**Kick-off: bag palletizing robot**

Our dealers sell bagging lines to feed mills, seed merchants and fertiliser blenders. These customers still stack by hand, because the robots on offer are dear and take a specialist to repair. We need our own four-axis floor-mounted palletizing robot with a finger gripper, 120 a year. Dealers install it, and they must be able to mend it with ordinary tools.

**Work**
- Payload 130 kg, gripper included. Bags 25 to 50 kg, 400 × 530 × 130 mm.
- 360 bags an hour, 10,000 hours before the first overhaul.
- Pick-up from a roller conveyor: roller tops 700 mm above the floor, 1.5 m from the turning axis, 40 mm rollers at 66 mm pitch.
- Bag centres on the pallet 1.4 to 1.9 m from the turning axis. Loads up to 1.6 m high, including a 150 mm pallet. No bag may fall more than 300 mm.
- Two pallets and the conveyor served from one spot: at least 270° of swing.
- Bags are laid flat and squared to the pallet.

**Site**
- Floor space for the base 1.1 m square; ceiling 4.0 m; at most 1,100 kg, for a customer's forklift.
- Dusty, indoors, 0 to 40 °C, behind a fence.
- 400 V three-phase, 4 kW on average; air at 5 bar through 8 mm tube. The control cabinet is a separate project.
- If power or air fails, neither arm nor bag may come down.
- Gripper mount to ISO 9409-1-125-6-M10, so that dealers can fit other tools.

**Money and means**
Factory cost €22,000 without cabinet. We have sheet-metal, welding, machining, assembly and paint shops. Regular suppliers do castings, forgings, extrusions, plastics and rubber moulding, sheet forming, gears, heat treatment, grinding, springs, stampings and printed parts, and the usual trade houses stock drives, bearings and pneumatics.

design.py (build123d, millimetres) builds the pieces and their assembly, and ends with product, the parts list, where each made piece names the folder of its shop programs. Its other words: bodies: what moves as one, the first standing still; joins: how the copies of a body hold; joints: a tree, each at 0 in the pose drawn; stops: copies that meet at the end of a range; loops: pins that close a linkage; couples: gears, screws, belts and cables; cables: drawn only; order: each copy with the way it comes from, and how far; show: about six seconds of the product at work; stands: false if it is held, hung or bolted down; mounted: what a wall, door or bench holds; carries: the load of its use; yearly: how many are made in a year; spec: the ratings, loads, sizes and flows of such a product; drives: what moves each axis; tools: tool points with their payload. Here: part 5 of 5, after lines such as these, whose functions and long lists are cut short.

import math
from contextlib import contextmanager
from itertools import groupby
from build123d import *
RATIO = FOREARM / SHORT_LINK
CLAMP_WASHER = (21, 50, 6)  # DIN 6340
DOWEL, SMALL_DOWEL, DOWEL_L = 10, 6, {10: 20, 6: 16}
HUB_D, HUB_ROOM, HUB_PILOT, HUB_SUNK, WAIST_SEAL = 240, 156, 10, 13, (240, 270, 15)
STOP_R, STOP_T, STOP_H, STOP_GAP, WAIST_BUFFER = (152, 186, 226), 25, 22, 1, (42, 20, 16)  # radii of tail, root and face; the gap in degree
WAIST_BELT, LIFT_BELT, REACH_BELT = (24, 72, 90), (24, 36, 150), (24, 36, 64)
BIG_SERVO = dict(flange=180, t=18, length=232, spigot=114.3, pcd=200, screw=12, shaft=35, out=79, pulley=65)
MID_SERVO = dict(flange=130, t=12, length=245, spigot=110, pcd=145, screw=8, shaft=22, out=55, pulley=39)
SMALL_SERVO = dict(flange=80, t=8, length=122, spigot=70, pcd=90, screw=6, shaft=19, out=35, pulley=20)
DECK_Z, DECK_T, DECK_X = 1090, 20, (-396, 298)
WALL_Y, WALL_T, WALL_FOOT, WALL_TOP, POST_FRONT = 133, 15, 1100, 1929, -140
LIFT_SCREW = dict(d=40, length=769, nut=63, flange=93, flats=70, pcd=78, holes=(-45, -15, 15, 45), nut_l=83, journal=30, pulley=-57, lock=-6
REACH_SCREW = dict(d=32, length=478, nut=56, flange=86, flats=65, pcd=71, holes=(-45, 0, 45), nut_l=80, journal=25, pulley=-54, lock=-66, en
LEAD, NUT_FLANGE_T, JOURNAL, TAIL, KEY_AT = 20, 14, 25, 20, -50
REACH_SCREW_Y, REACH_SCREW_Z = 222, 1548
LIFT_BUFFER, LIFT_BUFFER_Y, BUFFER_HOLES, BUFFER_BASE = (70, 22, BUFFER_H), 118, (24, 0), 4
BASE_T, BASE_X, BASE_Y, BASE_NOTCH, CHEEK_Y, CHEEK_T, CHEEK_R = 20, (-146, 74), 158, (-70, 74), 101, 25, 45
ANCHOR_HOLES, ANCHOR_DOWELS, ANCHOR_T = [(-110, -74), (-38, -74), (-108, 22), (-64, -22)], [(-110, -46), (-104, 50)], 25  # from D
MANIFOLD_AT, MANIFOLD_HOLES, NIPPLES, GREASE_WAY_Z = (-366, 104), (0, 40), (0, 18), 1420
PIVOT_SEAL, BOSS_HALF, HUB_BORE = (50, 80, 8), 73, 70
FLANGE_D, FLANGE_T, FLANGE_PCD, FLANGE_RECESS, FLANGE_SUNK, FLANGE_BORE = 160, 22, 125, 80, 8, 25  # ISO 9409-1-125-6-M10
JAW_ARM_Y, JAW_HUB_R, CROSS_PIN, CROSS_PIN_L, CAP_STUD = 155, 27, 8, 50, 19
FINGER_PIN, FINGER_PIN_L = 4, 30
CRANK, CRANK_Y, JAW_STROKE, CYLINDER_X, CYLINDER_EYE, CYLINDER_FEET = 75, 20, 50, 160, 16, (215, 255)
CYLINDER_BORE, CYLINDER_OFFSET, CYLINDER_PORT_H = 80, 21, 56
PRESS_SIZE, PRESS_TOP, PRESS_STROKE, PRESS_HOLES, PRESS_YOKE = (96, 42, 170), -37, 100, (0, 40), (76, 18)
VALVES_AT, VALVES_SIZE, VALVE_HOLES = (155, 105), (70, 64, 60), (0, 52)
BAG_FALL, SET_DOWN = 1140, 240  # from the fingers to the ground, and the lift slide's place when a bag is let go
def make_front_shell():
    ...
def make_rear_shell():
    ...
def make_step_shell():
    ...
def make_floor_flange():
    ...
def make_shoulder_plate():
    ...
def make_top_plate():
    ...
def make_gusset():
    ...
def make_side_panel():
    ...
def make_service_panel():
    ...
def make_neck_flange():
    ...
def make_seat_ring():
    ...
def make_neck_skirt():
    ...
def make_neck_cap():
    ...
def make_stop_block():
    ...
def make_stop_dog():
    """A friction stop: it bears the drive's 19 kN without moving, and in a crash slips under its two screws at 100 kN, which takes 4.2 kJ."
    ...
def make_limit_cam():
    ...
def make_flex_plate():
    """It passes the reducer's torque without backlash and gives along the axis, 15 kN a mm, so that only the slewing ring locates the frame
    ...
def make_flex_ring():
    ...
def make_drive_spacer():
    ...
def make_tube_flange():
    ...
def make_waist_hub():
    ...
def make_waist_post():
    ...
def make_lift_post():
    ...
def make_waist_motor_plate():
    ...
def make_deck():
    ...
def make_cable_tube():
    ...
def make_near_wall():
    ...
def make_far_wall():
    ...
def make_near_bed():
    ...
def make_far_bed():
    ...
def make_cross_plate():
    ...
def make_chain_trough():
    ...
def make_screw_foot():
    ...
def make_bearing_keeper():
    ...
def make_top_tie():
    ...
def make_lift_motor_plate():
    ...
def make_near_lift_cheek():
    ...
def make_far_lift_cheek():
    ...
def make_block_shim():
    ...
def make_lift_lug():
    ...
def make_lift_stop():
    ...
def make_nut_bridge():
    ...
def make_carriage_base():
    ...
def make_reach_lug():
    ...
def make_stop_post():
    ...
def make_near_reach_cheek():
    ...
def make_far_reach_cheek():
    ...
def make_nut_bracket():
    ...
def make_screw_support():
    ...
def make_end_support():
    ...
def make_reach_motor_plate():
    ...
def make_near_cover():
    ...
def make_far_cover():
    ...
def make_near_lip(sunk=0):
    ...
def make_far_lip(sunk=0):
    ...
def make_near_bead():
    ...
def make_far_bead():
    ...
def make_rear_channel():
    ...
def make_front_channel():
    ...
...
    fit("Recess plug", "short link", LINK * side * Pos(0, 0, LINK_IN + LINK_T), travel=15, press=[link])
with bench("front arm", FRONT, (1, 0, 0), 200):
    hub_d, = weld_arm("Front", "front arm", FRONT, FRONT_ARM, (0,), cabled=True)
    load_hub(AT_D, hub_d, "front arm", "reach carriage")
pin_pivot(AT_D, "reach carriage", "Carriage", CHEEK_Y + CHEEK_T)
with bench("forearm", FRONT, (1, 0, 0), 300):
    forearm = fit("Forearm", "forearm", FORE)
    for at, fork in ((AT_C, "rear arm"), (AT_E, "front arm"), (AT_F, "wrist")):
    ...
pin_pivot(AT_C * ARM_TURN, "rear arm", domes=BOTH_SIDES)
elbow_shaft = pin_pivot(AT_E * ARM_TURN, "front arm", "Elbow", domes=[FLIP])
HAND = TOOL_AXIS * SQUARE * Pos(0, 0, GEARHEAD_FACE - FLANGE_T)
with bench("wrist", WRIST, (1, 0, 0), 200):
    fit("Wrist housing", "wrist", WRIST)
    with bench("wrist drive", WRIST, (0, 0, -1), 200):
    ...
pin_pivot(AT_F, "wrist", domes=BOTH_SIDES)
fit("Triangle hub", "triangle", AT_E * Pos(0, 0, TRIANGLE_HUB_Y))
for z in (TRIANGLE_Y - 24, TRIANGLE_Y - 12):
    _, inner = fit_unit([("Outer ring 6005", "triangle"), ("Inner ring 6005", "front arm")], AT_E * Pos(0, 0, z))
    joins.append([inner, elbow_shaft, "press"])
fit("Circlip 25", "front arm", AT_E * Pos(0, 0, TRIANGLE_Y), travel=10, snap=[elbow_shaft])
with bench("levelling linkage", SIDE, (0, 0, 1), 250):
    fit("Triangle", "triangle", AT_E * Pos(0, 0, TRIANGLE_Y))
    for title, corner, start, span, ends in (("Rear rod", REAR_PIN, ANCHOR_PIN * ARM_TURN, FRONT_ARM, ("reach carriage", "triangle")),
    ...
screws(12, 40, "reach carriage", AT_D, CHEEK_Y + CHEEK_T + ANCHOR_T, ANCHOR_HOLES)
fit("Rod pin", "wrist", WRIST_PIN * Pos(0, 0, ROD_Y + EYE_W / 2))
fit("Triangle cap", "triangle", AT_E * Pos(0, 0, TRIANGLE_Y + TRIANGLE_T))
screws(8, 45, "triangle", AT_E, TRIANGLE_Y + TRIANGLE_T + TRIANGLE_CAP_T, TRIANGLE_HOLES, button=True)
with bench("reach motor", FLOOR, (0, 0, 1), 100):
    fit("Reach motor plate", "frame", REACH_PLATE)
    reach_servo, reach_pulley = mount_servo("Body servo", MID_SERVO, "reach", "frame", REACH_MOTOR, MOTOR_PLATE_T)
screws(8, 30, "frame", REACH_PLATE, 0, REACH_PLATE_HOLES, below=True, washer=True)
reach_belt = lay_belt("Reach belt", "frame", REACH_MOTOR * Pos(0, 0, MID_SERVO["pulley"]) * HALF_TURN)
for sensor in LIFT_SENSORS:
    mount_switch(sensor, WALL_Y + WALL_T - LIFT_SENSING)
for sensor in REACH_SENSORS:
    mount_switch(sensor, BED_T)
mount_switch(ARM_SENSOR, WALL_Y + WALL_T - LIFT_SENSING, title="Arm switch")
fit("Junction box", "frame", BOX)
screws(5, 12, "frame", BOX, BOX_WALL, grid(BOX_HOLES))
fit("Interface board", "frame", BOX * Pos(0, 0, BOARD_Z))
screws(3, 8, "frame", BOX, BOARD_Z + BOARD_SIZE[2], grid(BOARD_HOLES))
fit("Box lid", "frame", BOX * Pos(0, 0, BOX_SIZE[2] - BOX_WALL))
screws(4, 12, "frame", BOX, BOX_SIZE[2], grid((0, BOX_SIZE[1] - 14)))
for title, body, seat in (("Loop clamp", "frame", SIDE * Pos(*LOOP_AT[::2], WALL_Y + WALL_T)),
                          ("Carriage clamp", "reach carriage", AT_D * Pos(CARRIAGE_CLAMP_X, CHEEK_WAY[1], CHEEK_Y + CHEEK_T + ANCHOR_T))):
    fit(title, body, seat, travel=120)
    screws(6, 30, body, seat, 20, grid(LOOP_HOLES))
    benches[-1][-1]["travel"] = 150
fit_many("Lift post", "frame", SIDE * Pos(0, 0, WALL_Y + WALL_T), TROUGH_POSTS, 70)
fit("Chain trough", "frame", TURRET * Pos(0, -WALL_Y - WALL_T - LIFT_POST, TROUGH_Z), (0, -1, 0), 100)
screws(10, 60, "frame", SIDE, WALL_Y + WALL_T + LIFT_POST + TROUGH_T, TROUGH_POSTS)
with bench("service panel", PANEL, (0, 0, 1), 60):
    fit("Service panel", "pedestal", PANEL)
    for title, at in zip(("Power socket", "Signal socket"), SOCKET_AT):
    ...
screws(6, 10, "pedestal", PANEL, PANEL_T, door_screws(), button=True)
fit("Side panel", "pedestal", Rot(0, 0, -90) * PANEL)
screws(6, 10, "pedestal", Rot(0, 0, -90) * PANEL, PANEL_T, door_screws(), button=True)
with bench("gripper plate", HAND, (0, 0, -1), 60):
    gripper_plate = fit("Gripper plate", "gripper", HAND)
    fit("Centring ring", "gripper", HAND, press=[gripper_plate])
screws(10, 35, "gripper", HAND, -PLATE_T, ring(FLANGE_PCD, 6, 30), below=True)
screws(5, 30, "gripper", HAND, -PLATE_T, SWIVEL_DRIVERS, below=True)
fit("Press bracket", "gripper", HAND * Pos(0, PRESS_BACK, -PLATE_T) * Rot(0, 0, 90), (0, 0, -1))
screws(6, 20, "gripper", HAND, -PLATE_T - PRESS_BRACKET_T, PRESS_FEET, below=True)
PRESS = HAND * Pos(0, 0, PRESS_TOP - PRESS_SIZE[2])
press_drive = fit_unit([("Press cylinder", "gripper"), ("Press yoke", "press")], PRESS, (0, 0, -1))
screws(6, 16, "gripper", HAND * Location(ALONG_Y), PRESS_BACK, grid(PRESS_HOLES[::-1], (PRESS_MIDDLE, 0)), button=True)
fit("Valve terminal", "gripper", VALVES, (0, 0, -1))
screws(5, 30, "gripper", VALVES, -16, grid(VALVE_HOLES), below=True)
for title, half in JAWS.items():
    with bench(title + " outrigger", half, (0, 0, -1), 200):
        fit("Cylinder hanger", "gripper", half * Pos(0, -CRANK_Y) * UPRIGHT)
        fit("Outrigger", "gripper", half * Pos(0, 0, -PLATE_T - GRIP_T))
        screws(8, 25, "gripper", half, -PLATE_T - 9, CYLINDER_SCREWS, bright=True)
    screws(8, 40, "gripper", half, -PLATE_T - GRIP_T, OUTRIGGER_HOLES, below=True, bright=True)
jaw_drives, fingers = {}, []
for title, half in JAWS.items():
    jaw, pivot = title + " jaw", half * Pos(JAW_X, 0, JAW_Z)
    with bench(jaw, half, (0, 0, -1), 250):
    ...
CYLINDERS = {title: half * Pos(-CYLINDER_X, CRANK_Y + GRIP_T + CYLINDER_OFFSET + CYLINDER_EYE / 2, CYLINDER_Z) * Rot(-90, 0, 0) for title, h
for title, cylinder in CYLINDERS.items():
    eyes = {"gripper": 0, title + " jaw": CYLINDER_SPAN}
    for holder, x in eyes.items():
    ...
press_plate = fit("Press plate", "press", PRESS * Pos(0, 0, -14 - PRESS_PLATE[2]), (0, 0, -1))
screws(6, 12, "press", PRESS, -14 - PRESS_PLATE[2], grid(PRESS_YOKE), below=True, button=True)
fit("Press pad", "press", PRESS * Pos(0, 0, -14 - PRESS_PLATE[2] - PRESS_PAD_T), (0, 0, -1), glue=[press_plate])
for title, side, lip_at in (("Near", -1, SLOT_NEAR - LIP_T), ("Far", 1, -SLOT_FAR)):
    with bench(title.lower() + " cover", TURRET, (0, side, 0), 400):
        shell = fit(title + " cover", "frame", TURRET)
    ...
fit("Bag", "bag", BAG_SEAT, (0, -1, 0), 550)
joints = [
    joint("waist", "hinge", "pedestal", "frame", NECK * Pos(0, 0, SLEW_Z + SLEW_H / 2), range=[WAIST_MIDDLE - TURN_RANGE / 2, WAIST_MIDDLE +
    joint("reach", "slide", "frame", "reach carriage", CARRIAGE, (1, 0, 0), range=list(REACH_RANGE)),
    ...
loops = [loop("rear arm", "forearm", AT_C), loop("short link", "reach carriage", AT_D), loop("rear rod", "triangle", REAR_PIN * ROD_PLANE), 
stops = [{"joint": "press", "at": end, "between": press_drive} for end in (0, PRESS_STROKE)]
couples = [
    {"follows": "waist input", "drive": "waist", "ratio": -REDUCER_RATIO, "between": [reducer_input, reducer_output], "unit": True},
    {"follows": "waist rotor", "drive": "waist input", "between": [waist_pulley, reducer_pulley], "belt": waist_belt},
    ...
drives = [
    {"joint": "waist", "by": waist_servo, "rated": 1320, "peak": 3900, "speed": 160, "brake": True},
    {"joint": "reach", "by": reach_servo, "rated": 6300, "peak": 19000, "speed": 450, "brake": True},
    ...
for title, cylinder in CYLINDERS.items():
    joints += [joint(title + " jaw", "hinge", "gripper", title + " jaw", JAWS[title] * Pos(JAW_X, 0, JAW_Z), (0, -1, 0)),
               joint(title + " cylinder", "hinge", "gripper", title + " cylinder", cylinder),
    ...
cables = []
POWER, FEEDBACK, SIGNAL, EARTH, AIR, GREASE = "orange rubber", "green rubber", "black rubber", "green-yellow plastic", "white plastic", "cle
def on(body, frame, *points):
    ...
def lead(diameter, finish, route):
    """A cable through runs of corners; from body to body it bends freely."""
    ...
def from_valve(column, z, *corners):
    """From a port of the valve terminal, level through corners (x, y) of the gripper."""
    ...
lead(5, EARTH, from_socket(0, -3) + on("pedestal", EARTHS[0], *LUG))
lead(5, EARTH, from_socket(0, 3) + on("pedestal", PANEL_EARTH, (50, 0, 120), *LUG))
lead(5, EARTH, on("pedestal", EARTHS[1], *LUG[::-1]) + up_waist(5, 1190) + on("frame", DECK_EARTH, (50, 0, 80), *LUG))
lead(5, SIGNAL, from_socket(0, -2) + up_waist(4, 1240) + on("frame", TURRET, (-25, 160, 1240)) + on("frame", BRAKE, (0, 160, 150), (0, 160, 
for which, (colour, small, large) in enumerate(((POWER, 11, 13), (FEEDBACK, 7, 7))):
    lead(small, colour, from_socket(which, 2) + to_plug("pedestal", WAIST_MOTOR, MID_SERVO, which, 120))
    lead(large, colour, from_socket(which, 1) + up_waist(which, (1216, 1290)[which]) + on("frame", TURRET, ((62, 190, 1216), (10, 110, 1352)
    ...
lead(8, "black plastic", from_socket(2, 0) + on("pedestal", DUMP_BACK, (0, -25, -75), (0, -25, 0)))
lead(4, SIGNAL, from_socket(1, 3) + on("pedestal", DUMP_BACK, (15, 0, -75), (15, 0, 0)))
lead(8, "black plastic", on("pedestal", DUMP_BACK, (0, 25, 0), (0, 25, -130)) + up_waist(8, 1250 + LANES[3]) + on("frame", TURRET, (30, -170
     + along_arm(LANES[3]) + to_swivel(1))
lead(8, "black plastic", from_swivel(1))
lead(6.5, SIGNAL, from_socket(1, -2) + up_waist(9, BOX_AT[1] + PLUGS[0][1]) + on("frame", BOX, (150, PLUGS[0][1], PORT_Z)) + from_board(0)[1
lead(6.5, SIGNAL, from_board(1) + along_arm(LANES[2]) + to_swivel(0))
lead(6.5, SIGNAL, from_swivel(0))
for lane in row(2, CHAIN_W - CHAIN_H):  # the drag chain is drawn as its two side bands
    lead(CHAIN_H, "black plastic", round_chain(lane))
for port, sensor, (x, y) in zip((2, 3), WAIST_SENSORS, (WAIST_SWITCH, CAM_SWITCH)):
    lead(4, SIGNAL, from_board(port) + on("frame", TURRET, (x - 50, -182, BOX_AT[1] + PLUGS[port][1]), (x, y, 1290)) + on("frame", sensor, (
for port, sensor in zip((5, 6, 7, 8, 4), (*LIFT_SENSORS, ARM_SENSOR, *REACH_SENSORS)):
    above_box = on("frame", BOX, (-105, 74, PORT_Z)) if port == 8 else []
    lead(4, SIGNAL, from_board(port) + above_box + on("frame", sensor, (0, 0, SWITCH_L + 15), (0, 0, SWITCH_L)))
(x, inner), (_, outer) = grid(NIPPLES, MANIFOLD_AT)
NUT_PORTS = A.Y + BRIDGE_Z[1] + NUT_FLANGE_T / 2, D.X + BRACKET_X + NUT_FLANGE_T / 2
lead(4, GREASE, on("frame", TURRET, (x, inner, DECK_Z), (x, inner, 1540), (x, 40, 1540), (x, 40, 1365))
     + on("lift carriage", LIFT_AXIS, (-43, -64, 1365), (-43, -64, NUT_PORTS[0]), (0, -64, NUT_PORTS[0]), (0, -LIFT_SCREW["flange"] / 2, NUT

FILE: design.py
lead(4, GREASE, on("frame", TURRET, (x, outer, DECK_Z), *[(*corner, GREASE_WAY_Z) for corner in ((x, outer), (x, 200), (-270, 300), (130, 300))], (130, 300, 1490), (-110, 300, 1490))
     + on("reach carriage", TURRET * Pos(0, 0, REACH_SCREW_Z), (-110, 300, 0), (NUT_PORTS[1], 300, 0), (NUT_PORTS[1], REACH_SCREW_Y + REACH_SCREW["flats"] / 2, 0)))
# Air tubes and reed switch leads from the valve terminal to the cylinders; the jaw valve has twin outlets
JAW_TUBES = {"outer": ([(-75, None), (-75, 150)], [(0, None), (0, 150)]), "inner": ([(92, None), (92, -150)], [(92, None), (92, -60), (0, -150)])}
for j, (title, cylinder) in enumerate(CYLINDERS.items()):
    for k, (port, reed, corners) in enumerate(zip(CYLINDER_PORTS, CYLINDER_REEDS, JAW_TUBES[title])):
        n, (x, y, _) = 2 * j + k, spot(HAND.inverse() * cylinder, reed, 0, 0)
        lead(6, AIR, from_valve(-1, -38 - 7 * n, *corners) + on("gripper", HAND, (*corners[-1], -125))
             + on(title + " cylinder", cylinder, (port, 0, CYLINDER_PORT_H + 2), (port, 0, CYLINDER_PORT_H)))
        lead(3, SIGNAL, from_valve(1, -48 - 4 * n, (40 + 8 * n, None)) + on("gripper", HAND, (40 + 8 * n, VALVES_AT[1] + 13, -76 - 5 * n), (x, y, -76 - 5 * n), (x, y, -115))
             + on(title + " cylinder", cylinder, (reed, -CYLINDER_BORE / 2 - 10, 0), (reed, -CYLINDER_BORE / 2 - 7.5, 0)))
for k, z in enumerate((PRESS_SIZE[2] - 65, 50)):
    x = 74 + 10 * k
    lead(6, AIR, from_valve(0, -52 - 7 * k, (x, None), (x, 0)) + on("gripper", PRESS, (x, 0, z), (PRESS_SIZE[0] / 2, 0, z)))

KIN_MASS, GRIPPER_MASS = 800, 40


def copies(name, piece):
    return [frame * piece for frame in places[name]]


if __name__ == "__main__":
    assembly = Compound(children=[
        *copies("Floor flange", make_floor_flange()),  # Floor flange
        *copies("Front shell", make_front_shell()),  # Front shell
        *copies("Rear shell", make_rear_shell()),  # Rear shell
        *copies("Gusset", make_gusset()),  # Gusset
        *copies("Shoulder plate", make_shoulder_plate()),  # Shoulder plate
        *copies("Step shell", make_step_shell()),  # Step shell
        *copies("Top plate", make_top_plate()),  # Top plate
        *copies("Earth lug", make_earth_lug()),  # Earth lug
        *copies("Button screw M6x12", make_button_screw(6, 12)),  # Button screw M6x12
        *copies("Dowel", make_dowel(DOWEL)),  # Dowel
        *copies("Neck flange", make_neck_flange()),  # Neck flange
        *copies("Seat ring", make_seat_ring()),  # Seat ring
        *copies("Neck skirt", make_neck_skirt()),  # Neck skirt
        *copies("Reducer case", make_reducer_case()),  # Reducer case
        *copies("Reducer output", make_reducer_output()),  # Reducer output
        *copies("Reducer input", make_reducer_input()),  # Reducer input
        *copies("Cap screw M10x40", make_cap_screw(10, 40)),  # Cap screw M10x40
        *copies("Reducer pulley", make_reducer_pulley()),  # Reducer pulley
        *copies("Cap screw M6x35", make_cap_screw(6, 35)),  # Cap screw M6x35
        *copies("Waist post", make_waist_post()),  # Waist post
        *copies("Waist motor plate", make_waist_motor_plate()),  # Waist motor plate
        *copies("Body servo", make_servo(MID_SERVO)),  # Body servo
        *copies("Body servo rotor", make_rotor(MID_SERVO)),  # Body servo rotor
        *copies("Cap screw M8x20", make_cap_screw(8, 20)),  # Cap screw M8x20
        *copies("Key 6", make_key(MID_SERVO["shaft"])),  # Key 6
        *copies("Motor pulley 22", make_motor_pulley(22)),  # Motor pulley 22
        *copies("Set screw M5x8", make_set_screw(5, 8)),  # Set screw M5x8
        *copies("Washer M10", make_washer(10)),  # Washer M10
        *copies("Cap screw M10x130", make_cap_screw(10, 130)),  # Cap screw M10x130
        *copies("Waist belt", make_belt(WAIST_BELT)),  # Waist belt
        *copies("Washer M20", make_washer(20)),  # Washer M20
        *copies("Cap screw M20x45", make_cap_screw(20, 45)),  # Cap screw M20x45
        *copies("Drive spacer", make_drive_spacer()),  # Drive spacer
        *copies("Slewing outer ring", make_slewing_outer()),  # Slewing outer ring
        *copies("Slewing inner ring", make_slewing_inner()),  # Slewing inner ring
        *copies("Flex ring", make_flex_ring()),  # Flex ring
        *copies("Flex plate", make_flex_plate()),  # Flex plate
        *copies("Cap screw M12x25", make_cap_screw(12, 25)),  # Cap screw M12x25
        *copies("Neck cap", make_neck_cap()),  # Neck cap
        *copies("Stop block", make_stop_block()),  # Stop block
        *copies("Limit cam", make_limit_cam()),  # Limit cam
        *copies("Waist buffer", make_block_buffer(WAIST_BUFFER)),  # Waist buffer
        *copies("Cap screw M6x14", make_cap_screw(6, 14)),  # Cap screw M6x14
        *copies("Waist seal", make_lip_seal(*WAIST_SEAL)),  # Waist seal
        *copies("Grease nipple", make_grease_nipple()),  # Grease nipple
        *copies("Washer M16", make_washer(16)),  # Washer M16
        *copies("Cap screw M16x90", make_cap_screw(16, 90)),  # Cap screw M16x90
        *copies("Cable tube", make_cable_tube()),  # Cable tube
        *copies("Tube flange", make_tube_flange()),  # Tube flange
        *copies("Cap screw M12x45", make_cap_screw(12, 45)),  # Cap screw M12x45
        *copies("Tube insert", make_tube_insert()),  # Tube insert
        *copies("Tube bush", make_tube_bush()),  # Tube bush
        *copies("Waist hub", make_waist_hub()),  # Waist hub
        *copies("Cap screw M12x55", make_cap_screw(12, 55)),  # Cap screw M12x55
        *copies("Deck", make_deck()),  # Deck
        *copies("Near wall", make_near_wall()),  # Near wall
        *copies("Cross plate", make_cross_plate()),  # Cross plate
        *copies("Far wall", make_far_wall()),  # Far wall
        *copies("Near bed", make_near_bed()),  # Near bed
        *copies("Far bed", make_far_bed()),  # Far bed
        *copies("Screw support", make_screw_support()),  # Screw support
        *copies("Stop post", make_stop_post()),  # Stop post
        *copies("Small dowel", make_dowel(SMALL_DOWEL)),  # Small dowel
        *copies("Screw foot", make_screw_foot()),  # Screw foot
        *copies("Lift bearing outer ring", make_lift_bearing_outer()),  # Lift bearing outer ring
        *copies("Lift bearing inner ring", make_lift_bearing_inner()),  # Lift bearing inner ring
        *copies("Bearing keeper", make_bearing_keeper()),  # Bearing keeper
        *copies("Cap screw M6x45", make_cap_screw(6, 45)),  # Cap screw M6x45
        *copies("Cap screw M10x65", make_cap_screw(10, 65)),  # Cap screw M10x65
        *copies("Lift buffer", make_block_buffer(LIFT_BUFFER)),  # Lift buffer
        *copies("Nut bridge", make_nut_bridge()),  # Nut bridge
        *copies("Near lift cheek", make_near_lift_cheek()),  # Near lift cheek
        *copies("Far lift cheek", make_far_lift_cheek()),  # Far lift cheek
        *copies("Lift lug", make_lift_lug()),  # Lift lug
        *copies("Block shim", make_block_shim()),  # Block shim
        *copies("Lift rail", make_lift_rail()),  # Lift rail
        *copies("Lift block", make_lift_block()),  # Lift block
        *copies("Cap screw M6x30", make_cap_screw(6, 30)),  # Cap screw M6x30
        *copies("Cap screw M6x25", make_cap_screw(6, 25)),  # Cap screw M6x25
        *copies("Lift stop", make_lift_stop()),  # Lift stop
        *copies("Cap screw M12x40", make_cap_screw(12, 40)),  # Cap screw M12x40
        *copies("Lift ball screw", make_ball_screw(LIFT_SCREW)),  # Lift ball screw
        *copies("Lift ball nut", make_ball_nut(LIFT_SCREW)),  # Lift ball nut
        *copies("Button screw M8x30", make_button_screw(8, 30)),  # Button screw M8x30
        *copies("Key 8", make_key(JOURNAL)),  # Key 8
        *copies("Lift pulley", make_lift_pulley()),  # Lift pulley
        *copies("Lock nut M30", make_lock_nut(30)),  # Lock nut M30
        *copies("Top tie", make_top_tie()),  # Top tie
        *copies("Button screw M6x25", make_button_screw(6, 25)),  # Button screw M6x25
        *copies("Outer ring 6004", make_outer_ring("6004")),  # Outer ring 6004
        *copies("Inner ring 6004", make_inner_ring("6004")),  # Inner ring 6004
        *copies("Circlip 20", make_circlip(19)),  # Circlip 20
        *copies("Stop dog", make_stop_dog()),  # Stop dog
        *copies("Clamp washer", bush(*CLAMP_WASHER)),  # Clamp washer
        *copies("Cap screw M20x50", make_cap_screw(20, 50)),  # Cap screw M20x50
        *copies("Grease manifold", make_grease_manifold()),  # Grease manifold
        *copies("Cap screw M5x30", make_cap_screw(5, 30)),  # Cap screw M5x30
        *copies("Cap screw M12x90", make_cap_screw(12, 90)),  # Cap screw M12x90
        *copies("Deck grommet", make_deck_grommet()),  # Deck grommet
        *copies("Proximity switch", make_proximity_switch()),  # Proximity switch
        *copies("Switch nut", make_thin_nut(12)),  # Switch nut
        *copies("Lift post", make_lift_post()),  # Lift post
        *copies("Lift motor plate", make_lift_motor_plate()),  # Lift motor plate
        *copies("Lift servo", make_servo(BIG_SERVO)),  # Lift servo
        *copies("Lift servo rotor", make_rotor(BIG_SERVO)),  # Lift servo rotor
        *copies("Cap screw M12x30", make_cap_screw(12, 30)),  # Cap screw M12x30
        *copies("Key 10", make_key(BIG_SERVO["shaft"])),  # Key 10
        *copies("Motor pulley 35", make_motor_pulley(35)),  # Motor pulley 35
        *copies("Cap screw M10x75", make_cap_screw(10, 75)),  # Cap screw M10x75
        *copies("Lift belt", make_belt(LIFT_BELT)),  # Lift belt
        *copies("Lift brake", make_lift_brake()),  # Lift brake
        *copies("Brake rotor", make_brake_rotor()),  # Brake rotor
        *copies("Cap screw M8x85", make_cap_screw(8, 85)),  # Cap screw M8x85
        *copies("Cap screw M8x35", make_cap_screw(8, 35)),  # Cap screw M8x35
        *copies("Buffer", make_buffer()),  # Buffer
        *copies("Reach rail", make_reach_rail()),  # Reach rail
        *copies("Cap screw M8x30", make_cap_screw(8, 30)),  # Cap screw M8x30
        *copies("Reach block", make_reach_block()),  # Reach block
        *copies("Carriage base", make_carriage_base()),  # Carriage base
        *copies("Near reach cheek", make_near_reach_cheek()),  # Near reach cheek
        *copies("Far reach cheek", make_far_reach_cheek()),  # Far reach cheek
        *copies("Nut bracket", make_nut_bracket()),  # Nut bracket
        *copies("Reach lug", make_reach_lug()),  # Reach lug
        *copies("Cheek insert", make_cheek_insert()),  # Cheek insert
        *copies("Thrust outer ring", make_thrust_outer()),  # Thrust outer ring
        *copies("Thrust inner ring", make_thrust_inner()),  # Thrust inner ring
        *copies("Reach ball screw", make_ball_screw(REACH_SCREW)),  # Reach ball screw
        *copies("Reach ball nut", make_ball_nut(REACH_SCREW)),  # Reach ball nut
        *copies("Screw pulley", make_screw_pulley()),  # Screw pulley
        *copies("Lock nut M25", make_lock_nut(25)),  # Lock nut M25
        *copies("End support", make_end_support()),  # End support
        *copies("Rear channel", make_rear_channel()),  # Rear channel
        *copies("Arm hub", make_arm_hub()),  # Arm hub
        *copies("Foot plate", make_foot_plate()),  # Foot plate
        *copies("End plate", make_end_plate()),  # End plate
        *copies("Fork ear", make_fork_ear()),  # Fork ear
        *copies("Taper cup", make_taper_cup()),  # Taper cup
        *copies("Taper cone", make_taper_cone()),  # Taper cone

        *copies("Pivot seal", make_lip_seal(*PIVOT_SEAL)),  # Pivot seal
        *copies("Pivot shaft", make_pivot_shaft()),  # Pivot shaft
        *copies("Flush nipple", make_flush_nipple()),  # Flush nipple
        *copies("Pivot sleeve", make_pivot_sleeve()),  # Pivot sleeve
        *copies("Lock nut M40", make_lock_nut(40)),  # Lock nut M40
        *copies("Link tie", make_link_tie()),  # Link tie
        *copies("Short link", make_short_link()),  # Short link
        *copies("Link bush", make_link_bush()),  # Link bush
        *copies("Recess plug", make_recess_plug()),  # Recess plug
        *copies("Front channel", make_front_channel()),  # Front channel
        *copies("Slot grommet", make_slot_grommet()),  # Slot grommet
        *copies("Carriage shaft", make_carriage_shaft()),  # Carriage shaft
        *copies("Carriage sleeve", make_carriage_sleeve()),  # Carriage sleeve
        *copies("Forearm", make_forearm()),  # Forearm
        *copies("Blind grommet", make_grommet(False)),  # Blind grommet
        *copies("Open grommet", make_grommet(True)),  # Open grommet
        *copies("Domed cap", make_domed_cap()),  # Domed cap
        *copies("Elbow shaft", make_elbow_shaft()),  # Elbow shaft
        *copies("Wrist housing", make_wrist_housing()),  # Wrist housing
        *copies("Wrist servo", make_servo(SMALL_SERVO)),  # Wrist servo
        *copies("Wrist servo rotor", make_rotor(SMALL_SERVO)),  # Wrist servo rotor
        *copies("Gearhead case", make_gearhead_case()),  # Gearhead case
        *copies("Gearhead output", make_gearhead_output()),  # Gearhead output
        *copies("Gearhead input", make_gearhead_input()),  # Gearhead input
        *copies("Cap screw M6x20", make_cap_screw(6, 20)),  # Cap screw M6x20
        *copies("Set screw M5x6", make_set_screw(5, 6)),  # Set screw M5x6
        *copies("Swivel stator", make_swivel_stator()),  # Swivel stator
        *copies("Swivel rotor", make_swivel_rotor()),  # Swivel rotor
        *copies("Tool flange", make_tool_flange()),  # Tool flange
        *copies("Triangle hub", make_triangle_hub()),  # Triangle hub
        *copies("Outer ring 6005", make_outer_ring("6005")),  # Outer ring 6005
        *copies("Inner ring 6005", make_inner_ring("6005")),  # Inner ring 6005
        *copies("Circlip 25", make_circlip(23.9)),  # Circlip 25
        *copies("Triangle", make_triangle()),  # Triangle
        *copies("Rear rod", make_rear_rod()),  # Rear rod
        *copies("Jam nut", make_thin_nut(16)),  # Jam nut
        *copies("Rod end", make_rod_end()),  # Rod end
        *copies("Rod end ball", make_rod_end_ball()),  # Rod end ball
        *copies("Rod pin", make_rod_pin()),  # Rod pin
        *copies("Front rod", make_front_rod()),  # Front rod
        *copies("Anchor post", make_anchor_post()),  # Anchor post
        *copies("Triangle cap", make_triangle_cap()),  # Triangle cap
        *copies("Button screw M8x45", make_button_screw(8, 45)),  # Button screw M8x45
        *copies("Reach motor plate", make_reach_motor_plate()),  # Reach motor plate
        *copies("Washer M8", make_washer(8)),  # Washer M8
        *copies("Reach belt", make_belt(REACH_BELT)),  # Reach belt
        *copies("Arm switch", make_proximity_switch()),  # Arm switch
        *copies("Junction box", make_junction_box()),  # Junction box
        *copies("Cap screw M5x12", make_cap_screw(5, 12)),  # Cap screw M5x12
        *copies("Interface board", make_interface_board()),  # Interface board
        *copies("Cap screw M3x8", make_cap_screw(3, 8)),  # Cap screw M3x8
        *copies("Box lid", make_box_lid()),  # Box lid
        *copies("Cap screw M4x12", make_cap_screw(4, 12)),  # Cap screw M4x12
        *copies("Loop clamp", make_loop_clamp(WALL_Y + WALL_T)),  # Loop clamp
        *copies("Carriage clamp", make_loop_clamp(CHEEK_Y + CHEEK_T + ANCHOR_T)),  # Carriage clamp
        *copies("Chain trough", make_chain_trough()),  # Chain trough
        *copies("Cap screw M10x60", make_cap_screw(10, 60)),  # Cap screw M10x60
        *copies("Service panel", make_service_panel()),  # Service panel
        *copies("Power socket", make_base_socket()),  # Power socket
        *copies("Cap screw M4x14", make_cap_screw(4, 14)),  # Cap screw M4x14
        *copies("Stop nut M4", make_stop_nut(4)),  # Stop nut M4
        *copies("Signal socket", make_base_socket()),  # Signal socket
        *copies("Air union", make_air_union()),  # Air union
        *copies("Union nut", make_thin_nut(16)),  # Union nut
        *copies("Dump valve", make_dump_valve()),  # Dump valve
        *copies("Stop nut M6", make_stop_nut(6)),  # Stop nut M6
        *copies("Button screw M6x10", make_button_screw(6, 10)),  # Button screw M6x10
        *copies("Side panel", make_side_panel()),  # Side panel
        *copies("Gripper plate", make_gripper_plate()),  # Gripper plate
        *copies("Centring ring", make_centring_ring()),  # Centring ring
        *copies("Cap screw M10x35", make_cap_screw(10, 35)),  # Cap screw M10x35
        *copies("Press bracket", make_press_bracket()),  # Press bracket
        *copies("Press cylinder", make_press_cylinder()),  # Press cylinder
        *copies("Press yoke", make_press_yoke()),  # Press yoke
        *copies("Button screw M6x16", make_button_screw(6, 16)),  # Button screw M6x16
        *copies("Valve terminal", make_valve_terminal()),  # Valve terminal
        *copies("Cylinder hanger", make_cylinder_hanger()),  # Cylinder hanger
        *copies("Outrigger", make_outrigger()),  # Outrigger
        *copies("Plated screw M8x25", make_cap_screw(8, 25)),  # Plated screw M8x25
        *copies("Plated screw M8x40", make_cap_screw(8, 40)),  # Plated screw M8x40
        *copies("Jaw shaft", make_jaw_shaft()),  # Jaw shaft
        *copies("Crank", make_crank()),  # Crank
        *copies("Spring pin", make_spring_pin(CROSS_PIN, CROSS_PIN_L)),  # Spring pin
        *copies("Jaw arm", make_jaw_arm()),  # Jaw arm
        *copies("Shaft hanger", make_shaft_hanger()),  # Shaft hanger
        *copies("Bearing retainer", make_bearing_retainer()),  # Bearing retainer
        *copies("Cap screw M4x16", make_cap_screw(4, 16)),  # Cap screw M4x16
        *copies("Shaft cap", make_shaft_cap()),  # Shaft cap
        *copies("Finger bar", make_finger_bar()),  # Finger bar
        *copies("Side plate", make_side_plate()),  # Side plate
        *copies("Finger", make_finger()),  # Finger
        *copies("Finger nut", make_thin_nut(12)),  # Finger nut
        *copies("Finger pin", make_spring_pin(FINGER_PIN, FINGER_PIN_L)),  # Finger pin
        *copies("Stop nut M12", make_stop_nut(12)),  # Stop nut M12
        *copies("Plated screw M8x30", make_cap_screw(8, 30)),  # Plated screw M8x30
        *copies("Eye bush", make_eye_bush()),  # Eye bush
        *copies("Jaw cylinder", make_cylinder_barrel()),  # Jaw cylinder
        *copies("Jaw piston", make_cylinder_rod()),  # Jaw piston
        *copies("Cap screw M10x50", make_cap_screw(10, 50)),  # Cap screw M10x50
        *copies("Press plate", make_press_plate()),  # Press plate
        *copies("Press pad", make_press_pad()),  # Press pad
        *copies("Near cover", make_near_cover()),  # Near cover
        *copies("Near lip", make_near_lip()),  # Near lip
        *copies("Near bead", make_near_bead()),  # Near bead
        *copies("Washer M6", make_washer(6)),  # Washer M6
        *copies("Far cover", make_far_cover()),  # Far cover
        *copies("Far lip", make_far_lip()),  # Far lip
        *copies("Far bead", make_far_bead()),  # Far bead
        *copies("Bag", make_bag()),  # Bag
    ])

product = {
    "name": "Four-axis bag palletizing robot",
    "yearly": 120,
    "pieces": pieces,
    "bodies": bodies,
    "joins": joins,
    "joints": joints,
    "loops": loops,
    "stops": stops,
    "couples": couples,
    "drives": drives,
    "tools": [{"on": tool_flange, "at": spot(HAND), "payload_kg": 130}],
    "cables": cables,
    "order": benches[0],
    "show": [
        {"move": {"press": 48}, "seconds": 0.4},
        {"move": {"lift": -220, "reach": 190}, "seconds": 1.2},
        {"move": {"waist": -74, "wrist": 104}, "seconds": 1.2},
        {"move": {"lift": SET_DOWN, "reach": 120}, "seconds": 1.5},
        {"move": {"outer grip": JAW_STROKE, "inner grip": JAW_STROKE}, "seconds": 0.3},
        {"move": {"bag": BAG_FALL - (RATIO - 1) * SET_DOWN, "press": 0}, "seconds": 0.3},
        {"move": {"lift": 0, "bag": BAG_FALL}, "seconds": 1.1},
    ],
    "carries": [{"on": fingers, "newtons": 1300}],  # a bag of 50 kg under the press
    "stands": False,
    "mounted": [floor_flange],
    "spec": {"grams": 1000 * (KIN_MASS + GRIPPER_MASS), "volts": 400, "watts": 4000, "mates": [[tool_flange, f"PCD {FLANGE_PCD}"]]},
}
